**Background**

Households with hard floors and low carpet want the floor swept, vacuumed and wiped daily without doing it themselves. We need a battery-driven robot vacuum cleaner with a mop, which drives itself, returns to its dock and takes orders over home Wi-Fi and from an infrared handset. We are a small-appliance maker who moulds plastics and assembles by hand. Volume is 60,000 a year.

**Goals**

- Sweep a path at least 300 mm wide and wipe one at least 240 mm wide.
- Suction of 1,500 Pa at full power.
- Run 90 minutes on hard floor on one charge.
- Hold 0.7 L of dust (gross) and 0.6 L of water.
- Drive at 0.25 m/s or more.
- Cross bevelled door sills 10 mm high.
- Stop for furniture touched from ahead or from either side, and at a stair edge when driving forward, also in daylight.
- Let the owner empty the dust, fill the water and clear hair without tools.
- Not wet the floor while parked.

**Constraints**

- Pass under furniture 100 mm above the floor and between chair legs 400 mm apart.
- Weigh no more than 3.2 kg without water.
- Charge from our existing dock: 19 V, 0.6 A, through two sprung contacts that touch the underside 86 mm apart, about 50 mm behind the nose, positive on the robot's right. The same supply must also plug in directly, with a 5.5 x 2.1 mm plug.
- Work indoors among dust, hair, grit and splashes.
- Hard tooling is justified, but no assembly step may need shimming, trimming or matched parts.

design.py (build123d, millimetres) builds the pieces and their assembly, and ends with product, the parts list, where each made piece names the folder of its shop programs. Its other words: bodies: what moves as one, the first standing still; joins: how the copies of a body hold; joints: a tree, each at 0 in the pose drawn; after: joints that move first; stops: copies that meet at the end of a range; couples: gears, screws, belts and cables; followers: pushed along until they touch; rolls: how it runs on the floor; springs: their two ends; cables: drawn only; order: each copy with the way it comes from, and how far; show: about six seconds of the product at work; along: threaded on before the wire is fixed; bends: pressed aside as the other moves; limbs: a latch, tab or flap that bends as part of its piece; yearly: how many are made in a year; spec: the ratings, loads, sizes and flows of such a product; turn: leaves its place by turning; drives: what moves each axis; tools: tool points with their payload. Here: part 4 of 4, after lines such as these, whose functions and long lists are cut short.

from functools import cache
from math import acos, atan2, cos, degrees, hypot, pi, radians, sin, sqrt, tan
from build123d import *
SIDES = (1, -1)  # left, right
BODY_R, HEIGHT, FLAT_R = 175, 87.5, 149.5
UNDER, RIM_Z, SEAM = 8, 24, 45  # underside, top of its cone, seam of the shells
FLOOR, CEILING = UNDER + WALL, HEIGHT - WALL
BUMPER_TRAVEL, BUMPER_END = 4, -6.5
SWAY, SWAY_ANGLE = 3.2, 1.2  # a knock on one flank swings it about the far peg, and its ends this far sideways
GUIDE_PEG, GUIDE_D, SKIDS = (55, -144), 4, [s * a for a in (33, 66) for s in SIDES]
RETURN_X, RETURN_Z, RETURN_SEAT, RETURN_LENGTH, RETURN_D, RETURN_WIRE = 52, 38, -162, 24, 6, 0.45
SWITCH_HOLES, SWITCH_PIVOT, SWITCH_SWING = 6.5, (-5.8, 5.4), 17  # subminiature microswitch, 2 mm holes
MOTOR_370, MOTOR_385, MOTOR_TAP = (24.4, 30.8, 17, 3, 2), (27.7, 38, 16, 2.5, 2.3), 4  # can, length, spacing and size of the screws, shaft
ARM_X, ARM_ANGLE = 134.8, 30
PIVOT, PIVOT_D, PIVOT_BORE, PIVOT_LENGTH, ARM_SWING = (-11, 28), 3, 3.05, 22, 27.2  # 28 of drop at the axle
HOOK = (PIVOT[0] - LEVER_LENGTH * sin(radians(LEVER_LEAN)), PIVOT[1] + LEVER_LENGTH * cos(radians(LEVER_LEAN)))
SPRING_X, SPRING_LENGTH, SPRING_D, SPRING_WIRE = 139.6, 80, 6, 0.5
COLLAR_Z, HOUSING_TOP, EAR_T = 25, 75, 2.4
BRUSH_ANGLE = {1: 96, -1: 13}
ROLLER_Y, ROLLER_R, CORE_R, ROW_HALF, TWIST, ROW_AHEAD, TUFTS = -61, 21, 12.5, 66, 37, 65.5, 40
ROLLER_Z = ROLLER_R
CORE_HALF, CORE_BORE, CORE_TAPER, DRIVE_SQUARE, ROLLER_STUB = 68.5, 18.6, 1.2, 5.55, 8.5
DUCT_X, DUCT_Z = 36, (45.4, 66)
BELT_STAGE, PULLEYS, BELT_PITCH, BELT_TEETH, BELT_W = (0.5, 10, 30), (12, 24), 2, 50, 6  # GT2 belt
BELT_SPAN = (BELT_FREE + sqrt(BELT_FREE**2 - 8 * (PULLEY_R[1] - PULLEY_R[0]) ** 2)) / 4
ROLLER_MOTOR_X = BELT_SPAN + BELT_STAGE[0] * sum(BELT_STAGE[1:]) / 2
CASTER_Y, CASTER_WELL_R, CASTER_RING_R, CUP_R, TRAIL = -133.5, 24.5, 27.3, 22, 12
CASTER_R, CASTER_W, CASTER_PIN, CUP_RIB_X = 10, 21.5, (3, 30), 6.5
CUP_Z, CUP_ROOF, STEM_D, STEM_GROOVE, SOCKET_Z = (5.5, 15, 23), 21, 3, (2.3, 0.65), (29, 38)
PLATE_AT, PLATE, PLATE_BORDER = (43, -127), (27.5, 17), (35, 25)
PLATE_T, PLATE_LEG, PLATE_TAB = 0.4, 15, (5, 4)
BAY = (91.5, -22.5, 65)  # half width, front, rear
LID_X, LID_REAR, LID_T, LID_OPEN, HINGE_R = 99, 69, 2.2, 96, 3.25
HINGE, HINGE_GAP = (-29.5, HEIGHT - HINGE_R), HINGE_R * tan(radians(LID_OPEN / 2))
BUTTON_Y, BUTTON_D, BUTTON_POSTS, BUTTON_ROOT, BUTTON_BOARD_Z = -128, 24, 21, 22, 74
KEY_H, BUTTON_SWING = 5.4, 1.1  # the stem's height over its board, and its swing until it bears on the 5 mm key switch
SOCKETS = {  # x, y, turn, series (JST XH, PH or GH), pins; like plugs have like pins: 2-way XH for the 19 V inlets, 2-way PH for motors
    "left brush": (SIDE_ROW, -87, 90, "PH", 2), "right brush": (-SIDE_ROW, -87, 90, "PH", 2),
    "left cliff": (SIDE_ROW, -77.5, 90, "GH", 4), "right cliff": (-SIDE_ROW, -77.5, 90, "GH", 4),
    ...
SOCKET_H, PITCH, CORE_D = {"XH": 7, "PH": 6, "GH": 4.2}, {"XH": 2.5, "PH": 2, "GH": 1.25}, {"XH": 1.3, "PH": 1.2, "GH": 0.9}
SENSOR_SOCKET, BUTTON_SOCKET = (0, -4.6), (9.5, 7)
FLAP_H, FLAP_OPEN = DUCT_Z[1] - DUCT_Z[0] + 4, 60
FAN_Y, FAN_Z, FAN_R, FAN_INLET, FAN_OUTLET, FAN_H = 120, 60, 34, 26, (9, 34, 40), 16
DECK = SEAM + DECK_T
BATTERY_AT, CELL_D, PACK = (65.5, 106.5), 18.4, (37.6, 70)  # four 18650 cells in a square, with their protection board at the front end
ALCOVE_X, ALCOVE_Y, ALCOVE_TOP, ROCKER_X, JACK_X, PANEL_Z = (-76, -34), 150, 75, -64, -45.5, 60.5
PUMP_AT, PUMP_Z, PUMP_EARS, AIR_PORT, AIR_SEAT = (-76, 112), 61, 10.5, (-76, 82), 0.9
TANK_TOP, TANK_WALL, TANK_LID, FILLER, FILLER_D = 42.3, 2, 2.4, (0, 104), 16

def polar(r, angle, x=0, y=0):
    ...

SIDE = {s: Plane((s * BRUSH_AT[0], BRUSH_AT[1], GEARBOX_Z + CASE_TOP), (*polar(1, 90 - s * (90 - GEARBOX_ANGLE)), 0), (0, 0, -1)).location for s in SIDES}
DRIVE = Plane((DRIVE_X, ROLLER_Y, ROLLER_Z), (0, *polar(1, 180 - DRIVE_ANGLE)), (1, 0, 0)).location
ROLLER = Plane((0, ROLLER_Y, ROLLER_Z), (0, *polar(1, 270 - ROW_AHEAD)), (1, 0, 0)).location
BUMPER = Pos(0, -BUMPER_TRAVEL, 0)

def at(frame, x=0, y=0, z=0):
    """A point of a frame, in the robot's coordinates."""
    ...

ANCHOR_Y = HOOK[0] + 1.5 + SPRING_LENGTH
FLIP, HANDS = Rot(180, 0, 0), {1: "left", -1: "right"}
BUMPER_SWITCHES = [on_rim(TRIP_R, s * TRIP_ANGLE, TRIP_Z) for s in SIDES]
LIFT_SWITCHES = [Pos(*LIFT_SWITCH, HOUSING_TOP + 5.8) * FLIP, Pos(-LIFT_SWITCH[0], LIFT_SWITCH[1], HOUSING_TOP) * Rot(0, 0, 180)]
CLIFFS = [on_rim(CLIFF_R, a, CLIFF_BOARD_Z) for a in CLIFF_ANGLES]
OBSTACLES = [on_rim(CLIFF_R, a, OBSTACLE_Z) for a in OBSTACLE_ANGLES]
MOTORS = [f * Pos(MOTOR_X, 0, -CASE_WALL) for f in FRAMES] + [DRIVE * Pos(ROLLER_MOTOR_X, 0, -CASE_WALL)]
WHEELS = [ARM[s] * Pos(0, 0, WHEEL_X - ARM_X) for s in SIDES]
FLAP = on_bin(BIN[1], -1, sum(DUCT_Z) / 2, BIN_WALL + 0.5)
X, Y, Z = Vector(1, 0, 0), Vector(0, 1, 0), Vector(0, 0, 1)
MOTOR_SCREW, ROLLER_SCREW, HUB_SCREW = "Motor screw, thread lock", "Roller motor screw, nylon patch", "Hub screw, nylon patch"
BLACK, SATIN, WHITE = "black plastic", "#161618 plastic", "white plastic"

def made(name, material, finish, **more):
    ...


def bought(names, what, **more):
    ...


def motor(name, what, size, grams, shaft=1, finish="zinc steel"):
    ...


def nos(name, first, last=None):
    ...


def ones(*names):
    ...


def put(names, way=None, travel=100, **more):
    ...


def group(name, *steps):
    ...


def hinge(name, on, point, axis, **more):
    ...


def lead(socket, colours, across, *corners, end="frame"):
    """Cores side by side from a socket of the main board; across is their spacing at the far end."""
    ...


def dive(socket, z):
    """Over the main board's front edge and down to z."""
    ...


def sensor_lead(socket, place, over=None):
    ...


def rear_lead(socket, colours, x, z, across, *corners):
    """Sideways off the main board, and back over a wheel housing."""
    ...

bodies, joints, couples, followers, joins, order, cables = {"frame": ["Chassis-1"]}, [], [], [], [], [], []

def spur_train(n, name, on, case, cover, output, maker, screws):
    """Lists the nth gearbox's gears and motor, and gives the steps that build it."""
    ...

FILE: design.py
for k, s in enumerate(SIDES, 1):
    hand, out = HANDS[s], X * s
    arm, cover, housing = (f"{hand.title()} {name}-1" for name in ("gear arm", "arm cover", "wheel housing"))
    outer, inner = nos("Bearing outer ring", 2 * k - 1, 2 * k), nos("Bearing inner ring", 2 * k - 1, 2 * k)
    axle, hub, tyre, arm_screws = f"Wheel axle-{k}", f"Wheel hub-{k}", f"Tyre-{k}", nos("Arm screw", 4 * k - 3, 4 * k)
    bodies[f"{hand} suspension"] = [arm, cover, f"Wheel motor-{k}", *outer, *arm_screws, *nos(MOTOR_SCREW, 2 * k - 1, 2 * k), *nos("Gear pin", 2 * k - 1, 2 * k)]
    bodies[f"{hand} wheel"] = [hub, tyre, axle, f"Axle gear-{k}", f"{HUB_SCREW}-{k}", *inner]
    joints += [hinge(f"{hand} suspension", "frame", [s * ARM_X, *PIVOT], -X, range=[0, ARM_SWING], lifted=True), hinge(f"{hand} wheel", f"{hand} suspension", at(WHEELS[k - 1]), out)]
    for kind, place, presser in (("Lift", LIFT_SWITCHES[k - 1], arm), ("Bumper", BUMPER_SWITCHES[k - 1], "Bumper-1")):
        body, lever = f"{hand} {kind.lower()} switch", f"{kind} switch lever-{k}"
        bodies[body] = [lever]
        joints.append(hinge(body, "frame", at(place, *SWITCH_PIVOT, 2.9), -place.z_axis.direction, range=[0, SWITCH_SWING]))
        followers.append({"joint": body, "between": [lever, presser], "toward": -1})
    joins += [[ring, arm, "press"] for ring in outer] + [[ring, axle, "press"] for ring in inner]
    joins += [[f"Axle gear-{k}", axle, "press"], [f"Pivot pin-{k}", housing, "press"], [f"Lift switch-{k}", housing, "press"]]
    joins += [[tyre, hub, "overmould"]]
    order += [
        group(f"{hand} wheel", put(hub), put(tyre, out, 40)),
        # The first bearing is pressed up to the axle's collar, and goes into the arm by its outer ring; the second is pressed
        # by both rings at once, with the axle's gear end on the anvil
        group(f"{hand} axle", put(axle), put([outer[1], inner[1]], -out, 30)),
        group(f"{hand} arm", put(arm), put(f"@{hand} axle", out, 50), put([outer[0], inner[0]], -out, 20),
              *spur_train(k, f"{hand} wheel", f"{hand} suspension", arm, cover, f"Axle gear-{k}", "Wheel motor", arm_screws),
              put(f"@{hand} wheel", -out, 40), put(f"{HUB_SCREW}-{k}", -out, 20)),
        group(f"{hand} wheel module", put(housing), put(f"@{hand} arm", -Z, turn={"at": [0, *PIVOT], "axis": -X, "angle": 20.5}), put(f"Pivot pin-{k}", out, 30),
              put([f"Lift switch-{k}", f"Lift switch lever-{k}"], Z, 20), put(f"Wheel spring-{k}", Z, 20)),
    ]

for k, s in enumerate(SIDES, 1):
    hand, tufts = HANDS[s], nos("Brush tuft", 3 * k - 2, 3 * k)
    bodies[f"{hand} side brush"] = [f"Brush gear-{k}", f"Brush hub-{k}", *tufts]
    joints.append(hinge(f"{hand} side brush", "frame", at(SIDE[s]), -Z))
    joins += [[f"Brush hub-{k}", f"Brush gear-{k}", "press"], *[[f"Brush hub-{k}", tuft, "overmould"] for tuft in tufts]]
    order += [
        group(f"{hand} side gearbox", put(f"Side gear case-{k}"),
              *spur_train(k + 2, f"{hand} side brush", "frame", f"Side gear case-{k}", f"Side gear cover-{k}", f"Brush gear-{k}", "Brush motor", nos("Side cover screw", 3 * k - 2, 3 * k))),
        group(f"{hand} side brush", put(f"Brush hub-{k}"), *[put(tuft, Vector(*polar(1, BRUSH_ANGLE[s] + 120 * n)), 20) for n, tuft in enumerate(tufts)]),
    ]
    socket, tags = at(MOTORS[k - 1], 10.4, 0, -MOTOR_370[1] - 3.4), at(MOTORS[k + 1], 0, 0, -MOTOR_370[1] - 3)
    trip, lift = BUMPER_SWITCHES[k - 1], LIFT_SWITCHES[k - 1]
    beside, lift_z = at(trip, 0, -14, 2.9), HOUSING_TOP + 2.9
    cables += [
        *lead(f"{hand} wheel", "red black white grey yellow green", MOTORS[k - 1].y_axis.direction * 1.5,
              (s * 96, -64, 82), (s * 96, -52, 50), (s * 96, -28, 50), (socket[0], -22, 72), socket, end=f"{hand} suspension"),
        *lead(f"{hand} lift", "green black", X * 10.2, (s * 110, -46, 80.3), (s * 110, 24, 80.3), at(lift, 0, -16, 2.9), at(lift, 0, -5, 2.9)),
        *lead(f"{hand} brush", "red black", MOTORS[k + 1].y_axis.direction * 18 * s,  # crossed on the right, so that the brushes turn opposite ways
              (tags[0] - s * 4, tags[1], 82), (*tags[:2], 70), tags),
        *lead(f"{hand} bumper", "white black", trip.x_axis.direction * 10.2, *dive(f"{hand} bumper", 56), (s * 50, -121, 56), (*beside[:2], 56), beside, at(trip, 0, -5, 2.9)),
        *sensor_lead(f"{hand} front cliff", CLIFFS[k - 1], 59), *sensor_lead(f"{hand} cliff", CLIFFS[k + 1]),
        *sensor_lead(f"{hand} obstacle", OBSTACLES[k], 62), *sensor_lead(f"{hand} wall", OBSTACLES[k + 2]),
    ]

tags = at(MOTORS[4], 0, 0, -MOTOR_385[1] - 3)
button = (BUTTON_SOCKET[0], BUTTON_Y + BUTTON_SOCKET[1], BUTTON_BOARD_Z - SOCKET_H["GH"])
BUTTON_LOOP = [(-105.5, 32), (-146, 32), (-146, 50), (-112, 50), (-112, 57), (-142, 57), (-142, 64), (button[1], 64)]  # 210 long, so the top shell can be laid aside
driver_z = FAN_Z + FAN_H + 6.6
plug = (BATTERY_AT[0] + 5, BATTERY_AT[1] - PACK[1] / 2 + 2.2, DECK + PACK[0] - 6.5)
cables += [
    *sensor_lead("front obstacle", OBSTACLES[0], 62),
    *lead("button", "red black white green yellow blue", X * PITCH["GH"], dive("button", 0)[0], *[(button[0], y, z) for y, z in BUTTON_LOOP], button),
    *lead("dock", "red black", X * (2 * PLATE_AT[0] - PLATE[0] + 6), *dive("dock", 44), (0, PLATE_AT[1], 44), (0, PLATE_AT[1], FLOOR + PLATE_T)),  # plus on the right plate
    *lead("roller", "red black", MOTORS[4].y_axis.direction * 18, *dive("roller", 62), (SOCKETS["roller"][0] + 4, *tags[1:]), tags),
    *rear_lead("battery", "red red yellow black black", 106, 79, Z * 2, (102, 108, 79), (91, 104, 78), (91, *plug[1:]), plug),  # with a loop to draw the pack out
    *rear_lead("fan", "red black blue yellow", -106, 81, Y * 2, (-45, FAN_Y - 5, driver_z), (-17, FAN_Y - 5, driver_z)),
    *rear_lead("pump", "red black", -110, 78.5, X * 5, (-91, 112, 66), (-91, 139, PUMP_Z), (PUMP_AT[0], 139, PUMP_Z), (PUMP_AT[0], PUMP_AT[1] + 18, PUMP_Z)),
    *rear_lead("switch", "red red orange orange", -104, 78.5, Z * 2.6, (ROCKER_X, 116, PANEL_Z + 14), (ROCKER_X, 123, PANEL_Z), (ROCKER_X, ALCOVE_Y - 17, PANEL_Z)),
    *rear_lead("jack", "red black", -107, 83, X * 3, (JACK_X, 108, 76), (JACK_X, 122, PANEL_Z), (JACK_X, ALCOVE_Y - 13, PANEL_Z)),
]

BLADES, BRISTLES = nos("Roller blade", 1, 3), nos("Bristle strip", 1, 3)
ROWS = [(copy, (ROLLER * Rot(0, 0, start + 120 * k)).x_axis.direction) for start, names in ((0, BLADES), (60, BRISTLES)) for k, copy in enumerate(names)]
SWAY_SLIDE = round(GUIDE_PEG[0] * radians(SWAY_ANGLE), 2)  # how far the bumper's nose goes back as it swings about one peg
FAN_MOTOR = "brushless DC motor with centrifugal fan, 14.4 V 15 W 1500 Pa 15000 rpm, with driver and speed sensor"

product = {
    "name": "Robot vacuum cleaner with mop",
    "yearly": 60000,
    "pieces": {
        **made("Chassis", "ABS", SATIN), **made("Top shell", "ABS", BLACK), **made("Rear deck", "ABS", SATIN), **made("Battery cover", "ABS", SATIN),
        **made("Lid", "ABS", BLACK), **made("Button", "PC", "#70747a plastic"),
        **made("Bumper", "PC-ABS", BLACK), **made("Bumper window", "PC", "#140c10 plastic"), **made("Bumper strip", "ABS", BLACK),
        **made("Bumper spring", "stainless steel 304", "stainless steel"), **made("Wheel spring", "spring steel", "steel"),
        **made("Charging plate", "brass C260", "nickel", set=True), **made("Cliff window", "PC", "clear"), **made("Cliff holder", "ABS", SATIN), **made("Sensor shroud", "ABS", SATIN),
        **made("Caster cup", "acetal (POM)", BLACK), **made("Caster roller", "PA6", SATIN), **made("Caster stem", "bolt steel 23MnB4", "zinc steel"),
        **made("Left gear arm", "PA6-GF30", BLACK), **made("Right gear arm", "PA6-GF30", BLACK), **made("Left arm cover", "PC-ABS", BLACK), **made("Right arm cover", "PC-ABS", BLACK),
        **made("Left wheel housing", "ABS", SATIN), **made("Right wheel housing", "ABS", SATIN),
        **made("Wheel axle", "cold-heading steel C10C", "zinc steel"), **made("Wheel hub", "ABS", BLACK), **made("Tyre", "TPE", "#1e1e1e rubber"),
        **made("Gear pin", "stainless steel 304", "stainless steel"), **made("Lid pin", "stainless steel 304", "stainless steel", folder="gear_pin"),
        **made("Pivot pin", "stainless steel 304", "stainless steel"), **made("Roller pin", "stainless steel 304", "stainless steel", folder="pivot_pin"),
        **made("Motor pinion", "brass C360", "brass"), **made("Roller pinion", "brass C360", "brass"), **made("First gear", "acetal (POM)", WHITE), **made("Second gear", "PA6", "#e8e0c8 plastic"),
        **made("Axle gear", "acetal (POM)", WHITE), **made("Brush gear", "acetal (POM)", WHITE),
        **made("Side gear case", "PA6-GF30", SATIN), **made("Side gear cover", "PA6-GF30", SATIN), **made("Brush hub", "TPU", SATIN),
        **made("Roller hood", "ABS", SATIN), **made("Roller frame", "ABS", SATIN), **made("Scraper", "rubber EPDM", "#58595b rubber"),
        **made("Belt case", "PA6-GF30", SATIN), **made("Belt cover", "ABS", SATIN), **made("Belt gear", "acetal (POM)", WHITE), **made("Roller pulley", "acetal (POM)", WHITE),
        **made("Roller core", "ABS", SATIN), **made("Roller blade", "rubber NR", "#1e1e1e rubber"), **made("Roller plug", "ABS", SATIN), **made("Roller end cap", "ABS", SATIN),
        **made("Dust bin", "PC", "clear"), **made("Bin lid", "ABS", "#4a4d52 plastic"), **made("Inlet flap", "rubber NR", "black rubber"),
        **made("Inlet seal", "foam", "dark grey foam"), **made("Outlet seal", "foam", "dark grey foam"), **made("Filter seal", "foam", "dark grey foam"), **made("Fan seal", "foam", "dark grey foam"),
        **made("Fan duct", "ABS", SATIN), **made("Exhaust duct", "TPE", "black rubber"),
        **made("Water tank", "ABS", BLACK), **made("Tank lid", "ABS", BLACK, set=True), **made("Filler plug", "silicone", "blue rubber"), **made("Air seal", "rubber EPDM", "black rubber"),
        **made("Mop carrier", "ABS", BLACK), **made("Mop cloth", "fabric", "#7fb0de fabric"),
        **made("Main board", "FR4", "green"), **made("Button board", "FR4", "green"), **made("Cliff sensor board", "FR4", "black"), **made("Obstacle sensor board", "FR4", "green"),
        **bought("Housing screw, Gearbox screw, Hood screw, Board screw, Deck screw, Duct screw, Fan screw, Shell screw", "TAPPING 2.9x9.5", finish="blackened steel"),
        **bought("Sensor screw, Arm screw, Side cover screw, Belt cover screw, Belt case screw, Strip screw, Pump screw, Battery screw, Button screw", "TAPPING 2.2x6.5", finish="blackened steel"),
        MOTOR_SCREW: {"bought": "ISO7045 M3x5"}, ROLLER_SCREW: {"bought": "ISO7045 M2.5x5"}, HUB_SCREW: {"bought": "ISO7045 M2.5x8"},
        **bought("Switch screw", "TAPPING 1.8x9.5"), **bought("Caster pin", "ISO2338 3x30"),
        **bought("Caster clip", "DIN6799 2.3"), **bought("Bearing outer ring, Bearing inner ring", "BEARING 686"),
        **bought("Catch magnet, Mop magnet", "MAGNET 6x3"), **bought("Bin magnet", "MAGNET 8x3"), **bought("Lid magnet", "MAGNET 6x2"),
        **bought("Drive bush", "oiled sintered bronze bush 10 x 13 x 4", material="sintered bronze", finish="bronze", grams=1.5),
        **bought("Cover bush", "oiled sintered bronze bush 4 x 7 x 4", material="sintered bronze", finish="bronze", grams=0.7),
        **bought("End bush", "oiled sintered bronze bush 3 x 6 x 4", material="sintered bronze", finish="bronze", grams=0.6),
        **bought("Belt", "toothed belt GT2, 2 mm pitch, 100 x 6", material="rubber", finish="black rubber", grams=1),
        **motor("Wheel motor", "DC motor 370, 12 V 3 W 4800 rpm, knurled 2 mm shaft, with Hall encoder and suppression capacitor", MOTOR_370, 58, 3, "blackened steel"),
        **motor("Brush motor", "DC motor 370, 12 V 1.5 W 8600 rpm, knurled 2 mm shaft, with suppression capacitor", MOTOR_370, 50),
        **motor("Roller motor", "DC motor 385, 14.4 V 8 W 7200 rpm, knurled 2.3 mm shaft, with suppression capacitor", MOTOR_385, 75),
        **bought("Fan", FAN_MOTOR, material="PC-ABS", finish="#2a2c30 plastic", grams=70),
        **bought("Fan impeller", FAN_MOTOR, material="PC", finish="light grey plastic", grams=15),
        **bought("Pump", "diaphragm air pump 12 V 0.5 W, 0.3 L/min at 1 kPa, with check valve", material="ABS", finish="light grey plastic", grams=12),
        **bought("Pump tube", "silicone tube 4 x 2.5, with a 0.3 mm bleed hole drilled by laser", material="silicone", finish="clear", grams=0.3),
        **bought("Drip valve", "silicone duckbill valve 6 mm, opens at 1 kPa", material="silicone", finish="red rubber", grams=0.1),
        **bought("Battery", "lithium-ion battery 4S 18650, 14.4 V 3 Ah, with protection board, NTC thermistor and 5-way XH socket", finish="#1848c8 plastic", grams=200),
        **bought("Radio module", "Wi-Fi module 2.4 GHz, 13.2 x 16.6 x 2.4, with antenna", material="FR4", finish="black", grams=1),
        **bought("Lift switch, Bumper switch", "subminiature microswitch with lever, 30 V 1 A", material="PA6", finish=BLACK, grams=0.6),
        **bought("Lift switch lever, Bumper switch lever", "subminiature microswitch with lever, 30 V 1 A", material="stainless spring steel 301", finish="stainless steel", grams=0.2),
        **bought("Power switch", "SWITCH rocker"), **bought("Charging jack", "JACK 5.5x2.1"), **bought("Jack nut", "ISO4035 M8x1"),
        **bought("HEPA filter", "pleated HEPA filter 90 x 64.5 x 12", material="PP", finish=WHITE, grams=16),
        **bought("Mesh filter", "mesh pre-filter 90 x 64.5", material="PP", finish="grey plastic", grams=5),
        **bought("Brush tuft", "tuft of nylon bristles, 60 long", material="PA6", finish="#2e2e2e plastic", grams=0.5, flexible=True),
        **bought("Bristle strip", "nylon bristles, cut to length: a row of 40 stapled tufts, 12 high", material="PA6", finish="#0c0c0c plastic", grams=2, flexible=True),
        **bought("Hook tape", "self-adhesive hook tape, 16 wide", material="fabric", finish="black fabric", grams=1),
        **bought("Pad binding", "polyester binding tape, folded to 4.5", material="fabric", finish="#8fb4e8 fabric", grams=3),
        **bought("Front seam", "polyester thread, front row of stitches", material="fabric", finish="#8fb4e8 fabric", grams=0.1),
        **bought("Rear seam", "polyester thread, rear row of stitches", material="fabric", finish="#8fb4e8 fabric", grams=0.1),
    },
    "bodies": bodies | {
        "roller": ones("Roller pulley", "Roller core", "Roller plug", "Roller pin") + BLADES + BRISTLES,
        "belt gear": ["Belt gear-1"],
        "roller motor": ["Roller pinion-1", "Roller motor shaft-1"],
        "caster swivel": ones("Caster cup", "Caster stem", "Caster pin", "Caster clip"),
        "caster roller": ["Caster roller-1"],
        "fan": ["Fan impeller-1"],
        "bumper": ones("Bumper", "Bumper window", "Bumper strip") + nos("Strip screw", 1, 6),
        "lid": ["Lid-1", *nos("Lid magnet", 1, 2), *nos("Lid pin", 1, 2)],
    },
    "joins": joins + [
        *[[plate, "Chassis-1", "stake"] for plate in nos("Charging plate", 1, 2)],  # its two tabs are folded over
        *[[pin, "Lid-1", "press"] for pin in nos("Lid pin", 1, 2)],
        *[[row, "Roller core-1", how] for rows, how in ((BLADES, "snap"), (BRISTLES, "press")) for row in rows],
        *[[f"{magnet}-{k}", piece, "glue"] for magnet, piece in (("Catch magnet", "Top shell-1"), ("Lid magnet", "Lid-1")) for k in (1, 2)],
        *[[valve, "Water tank-1", "press"] for valve in nos("Drip valve", 1, 2)],
        *[[magnet, piece, "glue"] for magnet, piece in zip(nos("Mop magnet", 1, 4), ones("Water tank", "Water tank", "Mop carrier", "Mop carrier"))],
        *[[f"Mop magnet-{k}", f"Mop magnet-{k + 2}", "magnet"] for k in (1, 2)],
        *[[tape, piece, how] for tape in nos("Hook tape", 1, 2) for piece, how in (("Mop carrier-1", "glue"), ("Mop cloth-1", "linked"))],  # hook and loop, whose hooks aren't drawn
        ["Roller pinion-1", "Roller motor shaft-1", "press"], ["Gear pin-9", "Belt case-1", "press"],
        *[[*ones(a, b), how] for a, b, how in (
            ("Caster stem", "Caster cup", "press"), ("Caster pin", "Caster cup", "snap"), ("Drive bush", "Belt case", "press"), ("Cover bush", "Belt cover", "press"), ("End bush", "Roller end cap", "press"),
            ("Roller plug", "Roller core", "glue"), ("Roller pin", "Roller plug", "press"), ("Scraper", "Roller frame", "glue"), ("Roller frame", "Chassis", "snap"),
            ("Bumper window", "Bumper", "glue"), ("Power switch", "Rear deck", "snap"),  # the switch's own barbs aren't drawn
            ("Radio module", "Main board", "glue"),  # soldered
            ("Exhaust duct", "Fan", "press"), ("Fan seal", "Fan duct", "glue"), ("Air seal", "Rear deck", "glue"), ("Pump tube", "Pump", "press"), ("Pump tube", "Rear deck", "press"),
            ("Dust bin", "Chassis", "rests"), ("Bin lid", "Dust bin", "snap"), ("Bin magnet", "Bin lid", "glue"), ("Inlet flap", "Dust bin", "glue"), ("Inlet seal", "Dust bin", "glue"), ("Outlet seal", "Dust bin", "glue"),
            ("Filter seal", "Dust bin", "glue"),
            ("Tank lid", "Water tank", "weld"), ("Filler plug", "Tank lid", "press"), ("Tank lid", "Rear deck", "snap"),
            ("Pad binding", "Mop cloth", "sew"), ("Front seam", "Mop cloth", "sew"), ("Rear seam", "Mop cloth", "sew"),
        )],
    ],

    "joints": joints + [
        hinge("roller", "frame", at(ROLLER), X),
        hinge("belt gear", "frame", at(DRIVE, BELT_SPAN), X),
        hinge("roller motor", "frame", at(DRIVE, ROLLER_MOTOR_X), X),
        hinge("caster swivel", "frame", [0, CASTER_Y, SOCKET_Z[0]], Z),
        hinge("caster roller", "caster swivel", [0, CASTER_Y - TRAIL, CASTER_R], X),
        hinge("fan", "frame", [0, FAN_Y, FAN_Z + FAN_H], Z),
        hinge("lid", "frame", [0, *HINGE], X, range=[0, LID_OPEN], holds_by="hand"),  # open it leans past centre, shut its magnets hold it
        {"name": "bumper", "type": "turn-slide", "on": "frame", "moves": "bumper", "at": at(BUMPER, 0, GUIDE_PEG[1], SEAM), "axis": Y, "about": Z,
         "range": {"slide": [0, BUMPER_TRAVEL], "turn": [-SWAY_ANGLE, SWAY_ANGLE]}, "after": {"bumper.slide": SWAY_SLIDE}},
    ],
    "stops": [
        *[{"joint": f"{hand} suspension", "at": end, "between": [f"{hand.title()} gear arm-1", f"{hand.title()} wheel housing-1"]} for hand in HANDS.values() for end in (0, ARM_SWING)],
        *[{"joint": "bumper.slide", "at": end, "between": ones("Bumper window", "Top shell")} for end in (0, BUMPER_TRAVEL)],
        *[{"joint": "lid", "at": end, "between": ones("Lid", "Top shell")} for end in (0, LID_OPEN)],
    ],
    "couples": couples + [
        {"follows": "belt gear", "drive": "roller", "between": ones("Belt gear", "Roller pulley"), "belt": "Belt-1"},
        {"follows": "roller motor", "drive": "belt gear", "ratio": -BELT_STAGE[2] / BELT_STAGE[1], "between": ["Roller pinion-1", "Belt gear-1"]},
    ],
    "springs": [
        *[{"copy": f"Wheel spring-{k}", "from": [f"{HANDS[s]} suspension", [s * SPRING_X, HOOK[0] + 1.5, HOOK[1]]], "to": ["frame", [s * SPRING_X, ANCHOR_Y, HOOK[1]]]} for k, s in enumerate(SIDES, 1)],
        *[{"copy": f"Bumper spring-{k}", "from": ["bumper", at(BUMPER, s * RETURN_X, RETURN_SEAT, RETURN_Z)], "to": ["frame", at(BUMPER, s * RETURN_X, RETURN_SEAT + RETURN_LENGTH, RETURN_Z)]} for k, s in enumerate(SIDES, 1)],
    ],
    "followers": followers,
    "limbs": [
        {"name": "inlet flap", "of": "Inlet flap-1", "box": [[-DUCT_X - 1, -FLAP_H, -1], [DUCT_X + 1, FLAP_H / 2 - 4, 1.5]], "at": at(FLAP, 0, FLAP_H / 2 - 4, 0.25), "axis": X, "range": [0, FLAP_OPEN]},
        {"name": "button", "of": "Button-1", "box": [[-15, BUTTON_Y - 15, BUTTON_BOARD_Z], [15, BUTTON_Y + BUTTON_ROOT - 4, HEIGHT + 1]], "at": [0, BUTTON_Y + BUTTON_ROOT - 4, CEILING - 0.5], "axis": X, "range": [0, BUTTON_SWING]},  # the key switch's own 0.25 of travel follows
    ],
    "bends": [[tuft, strip] for tuft, strip in zip(nos("Brush tuft", 1, 4), [*BRISTLES, BRISTLES[2]])],
    "drives": [
        *[{"joint": f"{hand} wheel", "by": [f"Wheel motor-{k}", f"Wheel motor shaft-{k}"], "rated": 0.15, "peak": 0.45, "speed": 480} for k, hand in enumerate(HANDS.values(), 1)],
        *[{"joint": f"{hand} side brush", "by": [f"Brush motor-{k}", f"Brush motor shaft-{k}"], "rated": 0.04, "peak": 0.15, "speed": 890} for k, hand in enumerate(HANDS.values(), 1)],
        {"joint": "roller", "by": ones("Roller motor", "Roller motor shaft"), "rated": 0.04, "peak": 0.15, "speed": 7200},
        {"joint": "fan", "by": ones("Fan", "Fan impeller"), "rated": 0.007, "peak": 0.012, "speed": 90000},
    ],
    "rolls": {"along": -Y, "wheels": [["left wheel", "Tyre-1"], ["right wheel", "Tyre-2"], ["caster roller", "Caster roller-1"]]},
    "tools": [{"on": "Water tank-1", "at": [0, FAN_Y, UNDER + TANK_WALL], "payload_kg": 0.6}],
    # The dock plates or the jack bring 19 V, 0.6 A to the charger, which feeds and measures the same side of the rocker, so it charges
    # only when switched on; a shunt reference cuts it off at 16.9 V. A buck converter makes 3.3 V, 1 A from either rail,
    # of which the Wi-Fi module takes up to 0.4 A.
    # Each lead runs to the main board's socket of its name. Wheel motors: a DRV8870 bridge each, 1 A peak, and four cores for the Hall
    # encoder. Side brush motors (0.3 A peak, with a PTC fuse each) and roller motor (1.5 A peak): a low-side MOSFET and a shunt each, by
    # which the controller stops a jam. Pump (0.05 A): a low-side MOSFET. Fan: battery rail, PWM and speed signal, 1.1 A.
    # Cliff and obstacle boards: 3.3 V, signal to the ADC, ground, and a pulsed supply for the LED; the controller subtracts the reading
    # with the LED off, so daylight that swamps a cliff sensor reads as a drop. Lift switches, bumper switches and the button board (key,
    # left and right dock receiver) go to its inputs, and stop the drives. The rocker switch cuts all drives.
    "cables": cables,
    "order": order + [
        group("caster roller", put("Caster roller-1"), put("Caster pin-1", X, 40)),
        group("caster", put("Caster cup-1"), put("Caster stem-1", -Z, 40), put("@caster roller", -Z, 30)),
        group("roller motor", put(ones("Roller motor", "Roller motor shaft")), put("Roller pinion-1", X, 10)),
        group("belt cover", put("Belt cover-1"), put("Cover bush-1", -X, 10)),
        group("roller drive", put("Belt case-1"), put("Drive bush-1", X, 20), put("@roller motor", -X, 20),
              *[put(copy, X, 30) for copy in (nos(ROLLER_SCREW, 1, 2), "Gear pin-9", "Belt gear-1", "Roller pulley-1", "Belt-1", "@belt cover", nos("Belt cover screw", 1, 3))]),
        group("roller unit", put("Roller hood-1"), put("@roller drive", X, 60), put(nos("Belt case screw", 1, 2), -X, 20)),
        group("roller", put("Roller core-1"), *[put(copy, way, 30) for copy, way in ROWS], put("Roller plug-1", -X, 20), put("Roller pin-1", -X, 20)),
        group("end cap", put("Roller end cap-1"), put("End bush-1", X, 10)),
        group("roller with cap", put("@roller"), put("@end cap", -X, 20)),
        group("roller frame", put("Roller frame-1"), put("Scraper-1", Vector(0, -1, 1).normalized(), 30)),
        group("main board", put("Main board-1"), put("Radio module-1", Z, 10)),
        group("fan", put(ones("Fan", "Fan impeller")), put("Exhaust duct-1", Y, 20)),
        group("pump", put("Pump-1"), put("Pump tube-1", -Y, 20)),
        group("deck", put("Rear deck-1"), put("Power switch-1", Y, 50), put("Charging jack-1", Y, 50), put("Jack nut-1", -Y, 12), put("Air seal-1", -Z, 10),
              *[put(copy, Z, 40) for copy in ("Fan duct-1", nos("Duct screw", 1, 2), "Fan seal-1", "@fan", nos("Fan screw", 1, 3), "@pump", nos("Pump screw", 1, 2))]),
        group("bin", put("Dust bin-1"), put("Inlet flap-1", path=[Y * 15, Z * 50]), put("Inlet seal-1", -Y, 10), put("Outlet seal-1", Y, 10),
              put("Filter seal-1", path=[Y * -6, Z * 80]), *[put(copy, Z, 80) for copy in ones("HEPA filter", "Mesh filter", "Bin lid", "Bin magnet")]),
        group("lid", put("Lid-1"), put(nos("Lid magnet", 1, 2), -Z, 10)),
        group("top", put("Top shell-1"), put(nos("Catch magnet", 1, 2), Z, 10), put("@lid", Z, 20), put("Lid pin-1", X, 20), put("Lid pin-2", -X, 20), *[put(copy, -Z, 50) for copy in ("Button-1", "Button board-1", nos("Button screw", 1, 2))]),
        group("bumper", put("Bumper-1"), put("Bumper window-1", Z, 20)),
        group("tank", put("Water tank-1"), put(nos("Mop magnet", 1, 2), -Z, 10), *[put(copy, Z, 50) for copy in (nos("Drip valve", 1, 2), "Tank lid-1", "Filler plug-1")]),
        group("pad", put("Mop cloth-1"), put("Pad binding-1", -Z, 10), put(ones("Front seam", "Rear seam"), -Z, 10)),
        group("mop", put("Mop carrier-1"), put(nos("Mop magnet", 3, 4), Z, 10), put(nos("Hook tape", 1, 2), -Z, 10), put("@pad", -Z, 10)),
        put("Chassis-1"),
        put(nos("Charging plate", 1, 2), -Z, 20), put("@caster", -Z, 50), put("Caster clip-1", -X, 10),
        *[put(copy, Z) for copy in (
            nos("Cliff window", 1, 4), nos("Cliff holder", 1, 4), nos("Cliff sensor board", 1, 4), nos("Sensor screw", 1, 4), "@left side gearbox", "@right side gearbox", nos("Gearbox screw", 1, 4),
            "@roller unit", nos("Hood screw", 1, 4), "@left wheel module", "@right wheel module", nos("Housing screw", 1, 6),
            ones("Bumper switch", "Bumper switch lever"), ["Bumper switch-2", "Bumper switch lever-2"], nos("Switch screw", 1, 2), nos("Obstacle sensor board", 1, 5), nos("Sensor shroud", 1, 5), nos("Sensor screw", 5, 9),
            "@main board", nos("Board screw", 1, 4), "@deck",
        )],
        put(nos("Deck screw", 1, 2), -Z, 60), put(nos("Bumper spring", 1, 2), -Y, 40), put("@bin", Z), put("@top", Z), put(nos("Shell screw", 1, 6), -Z, 80),
        put("@bumper", Z), *[put(copy, -Z, 90) for copy in ("Bumper strip-1", nos("Strip screw", 1, 6), "Battery-1", "Battery cover-1", nos("Battery screw", 1, 2))],
        put("@roller with cap", turn={"at": [CORE_HALF + 4, ROLLER_Y, ROLLER_Z], "axis": -Y, "angle": 9}, path=[Vector(-6, 0, -0.95), Z * -50]),
        put("@roller frame", -Z, 30), put("@left side brush", -Z, 20), put("@right side brush", -Z, 20), put("@tank", Y, 130), put("@mop", -Z, 20),
    ],
    "show": [
        {"move": {"button": BUTTON_SWING}, "seconds": 0.2},
        {"move": {"button": 0, "fan": 1440, "inlet flap": FLAP_OPEN, "roller": 360, "left side brush": 120, "right side brush": -120}, "seconds": 0.8},
        {"move": {"roll": 300, "fan": 5040, "roller": 1800, "left side brush": 840, "right side brush": -840}, "seconds": 2, "steady": True},
        {"move": {"bumper.slide": BUMPER_TRAVEL}, "seconds": 0.2},
        {"move": {"bumper.slide": SWAY_SLIDE, "bumper.turn": SWAY_ANGLE}, "seconds": 0.2},
        {"move": {"bumper.slide": 0, "bumper.turn": 0, "roll": 180, "caster swivel": 180, "fan": 7200, "roller": 2520, "left side brush": 1200, "right side brush": -1200}, "seconds": 1.2},
        {"move": {"inlet flap": 0, "lid": 90, "left suspension": ARM_SWING, "right suspension": ARM_SWING}, "seconds": 1},
        {"move": {"lid": 0, "left suspension": 0, "right suspension": 0}, "seconds": 0.8},
    ],
    "spec": {
        "size": [350, 354, HEIGHT], "grams": 2800, "volts": 14.4, "watts": 25, "run_hours": 1.5,
        "flows": [{"of": "air", "bar": 0.015, "in": [0, BAY[1] - 8, sum(DUCT_Z) / 2], "out": [sum(FAN_OUTLET[:2]) / 2, FAN_Y + FAN_OUTLET[2] + 4, FAN_Z + FAN_H / 2], "open": {"inlet flap": FLAP_OPEN}}],
    },
}
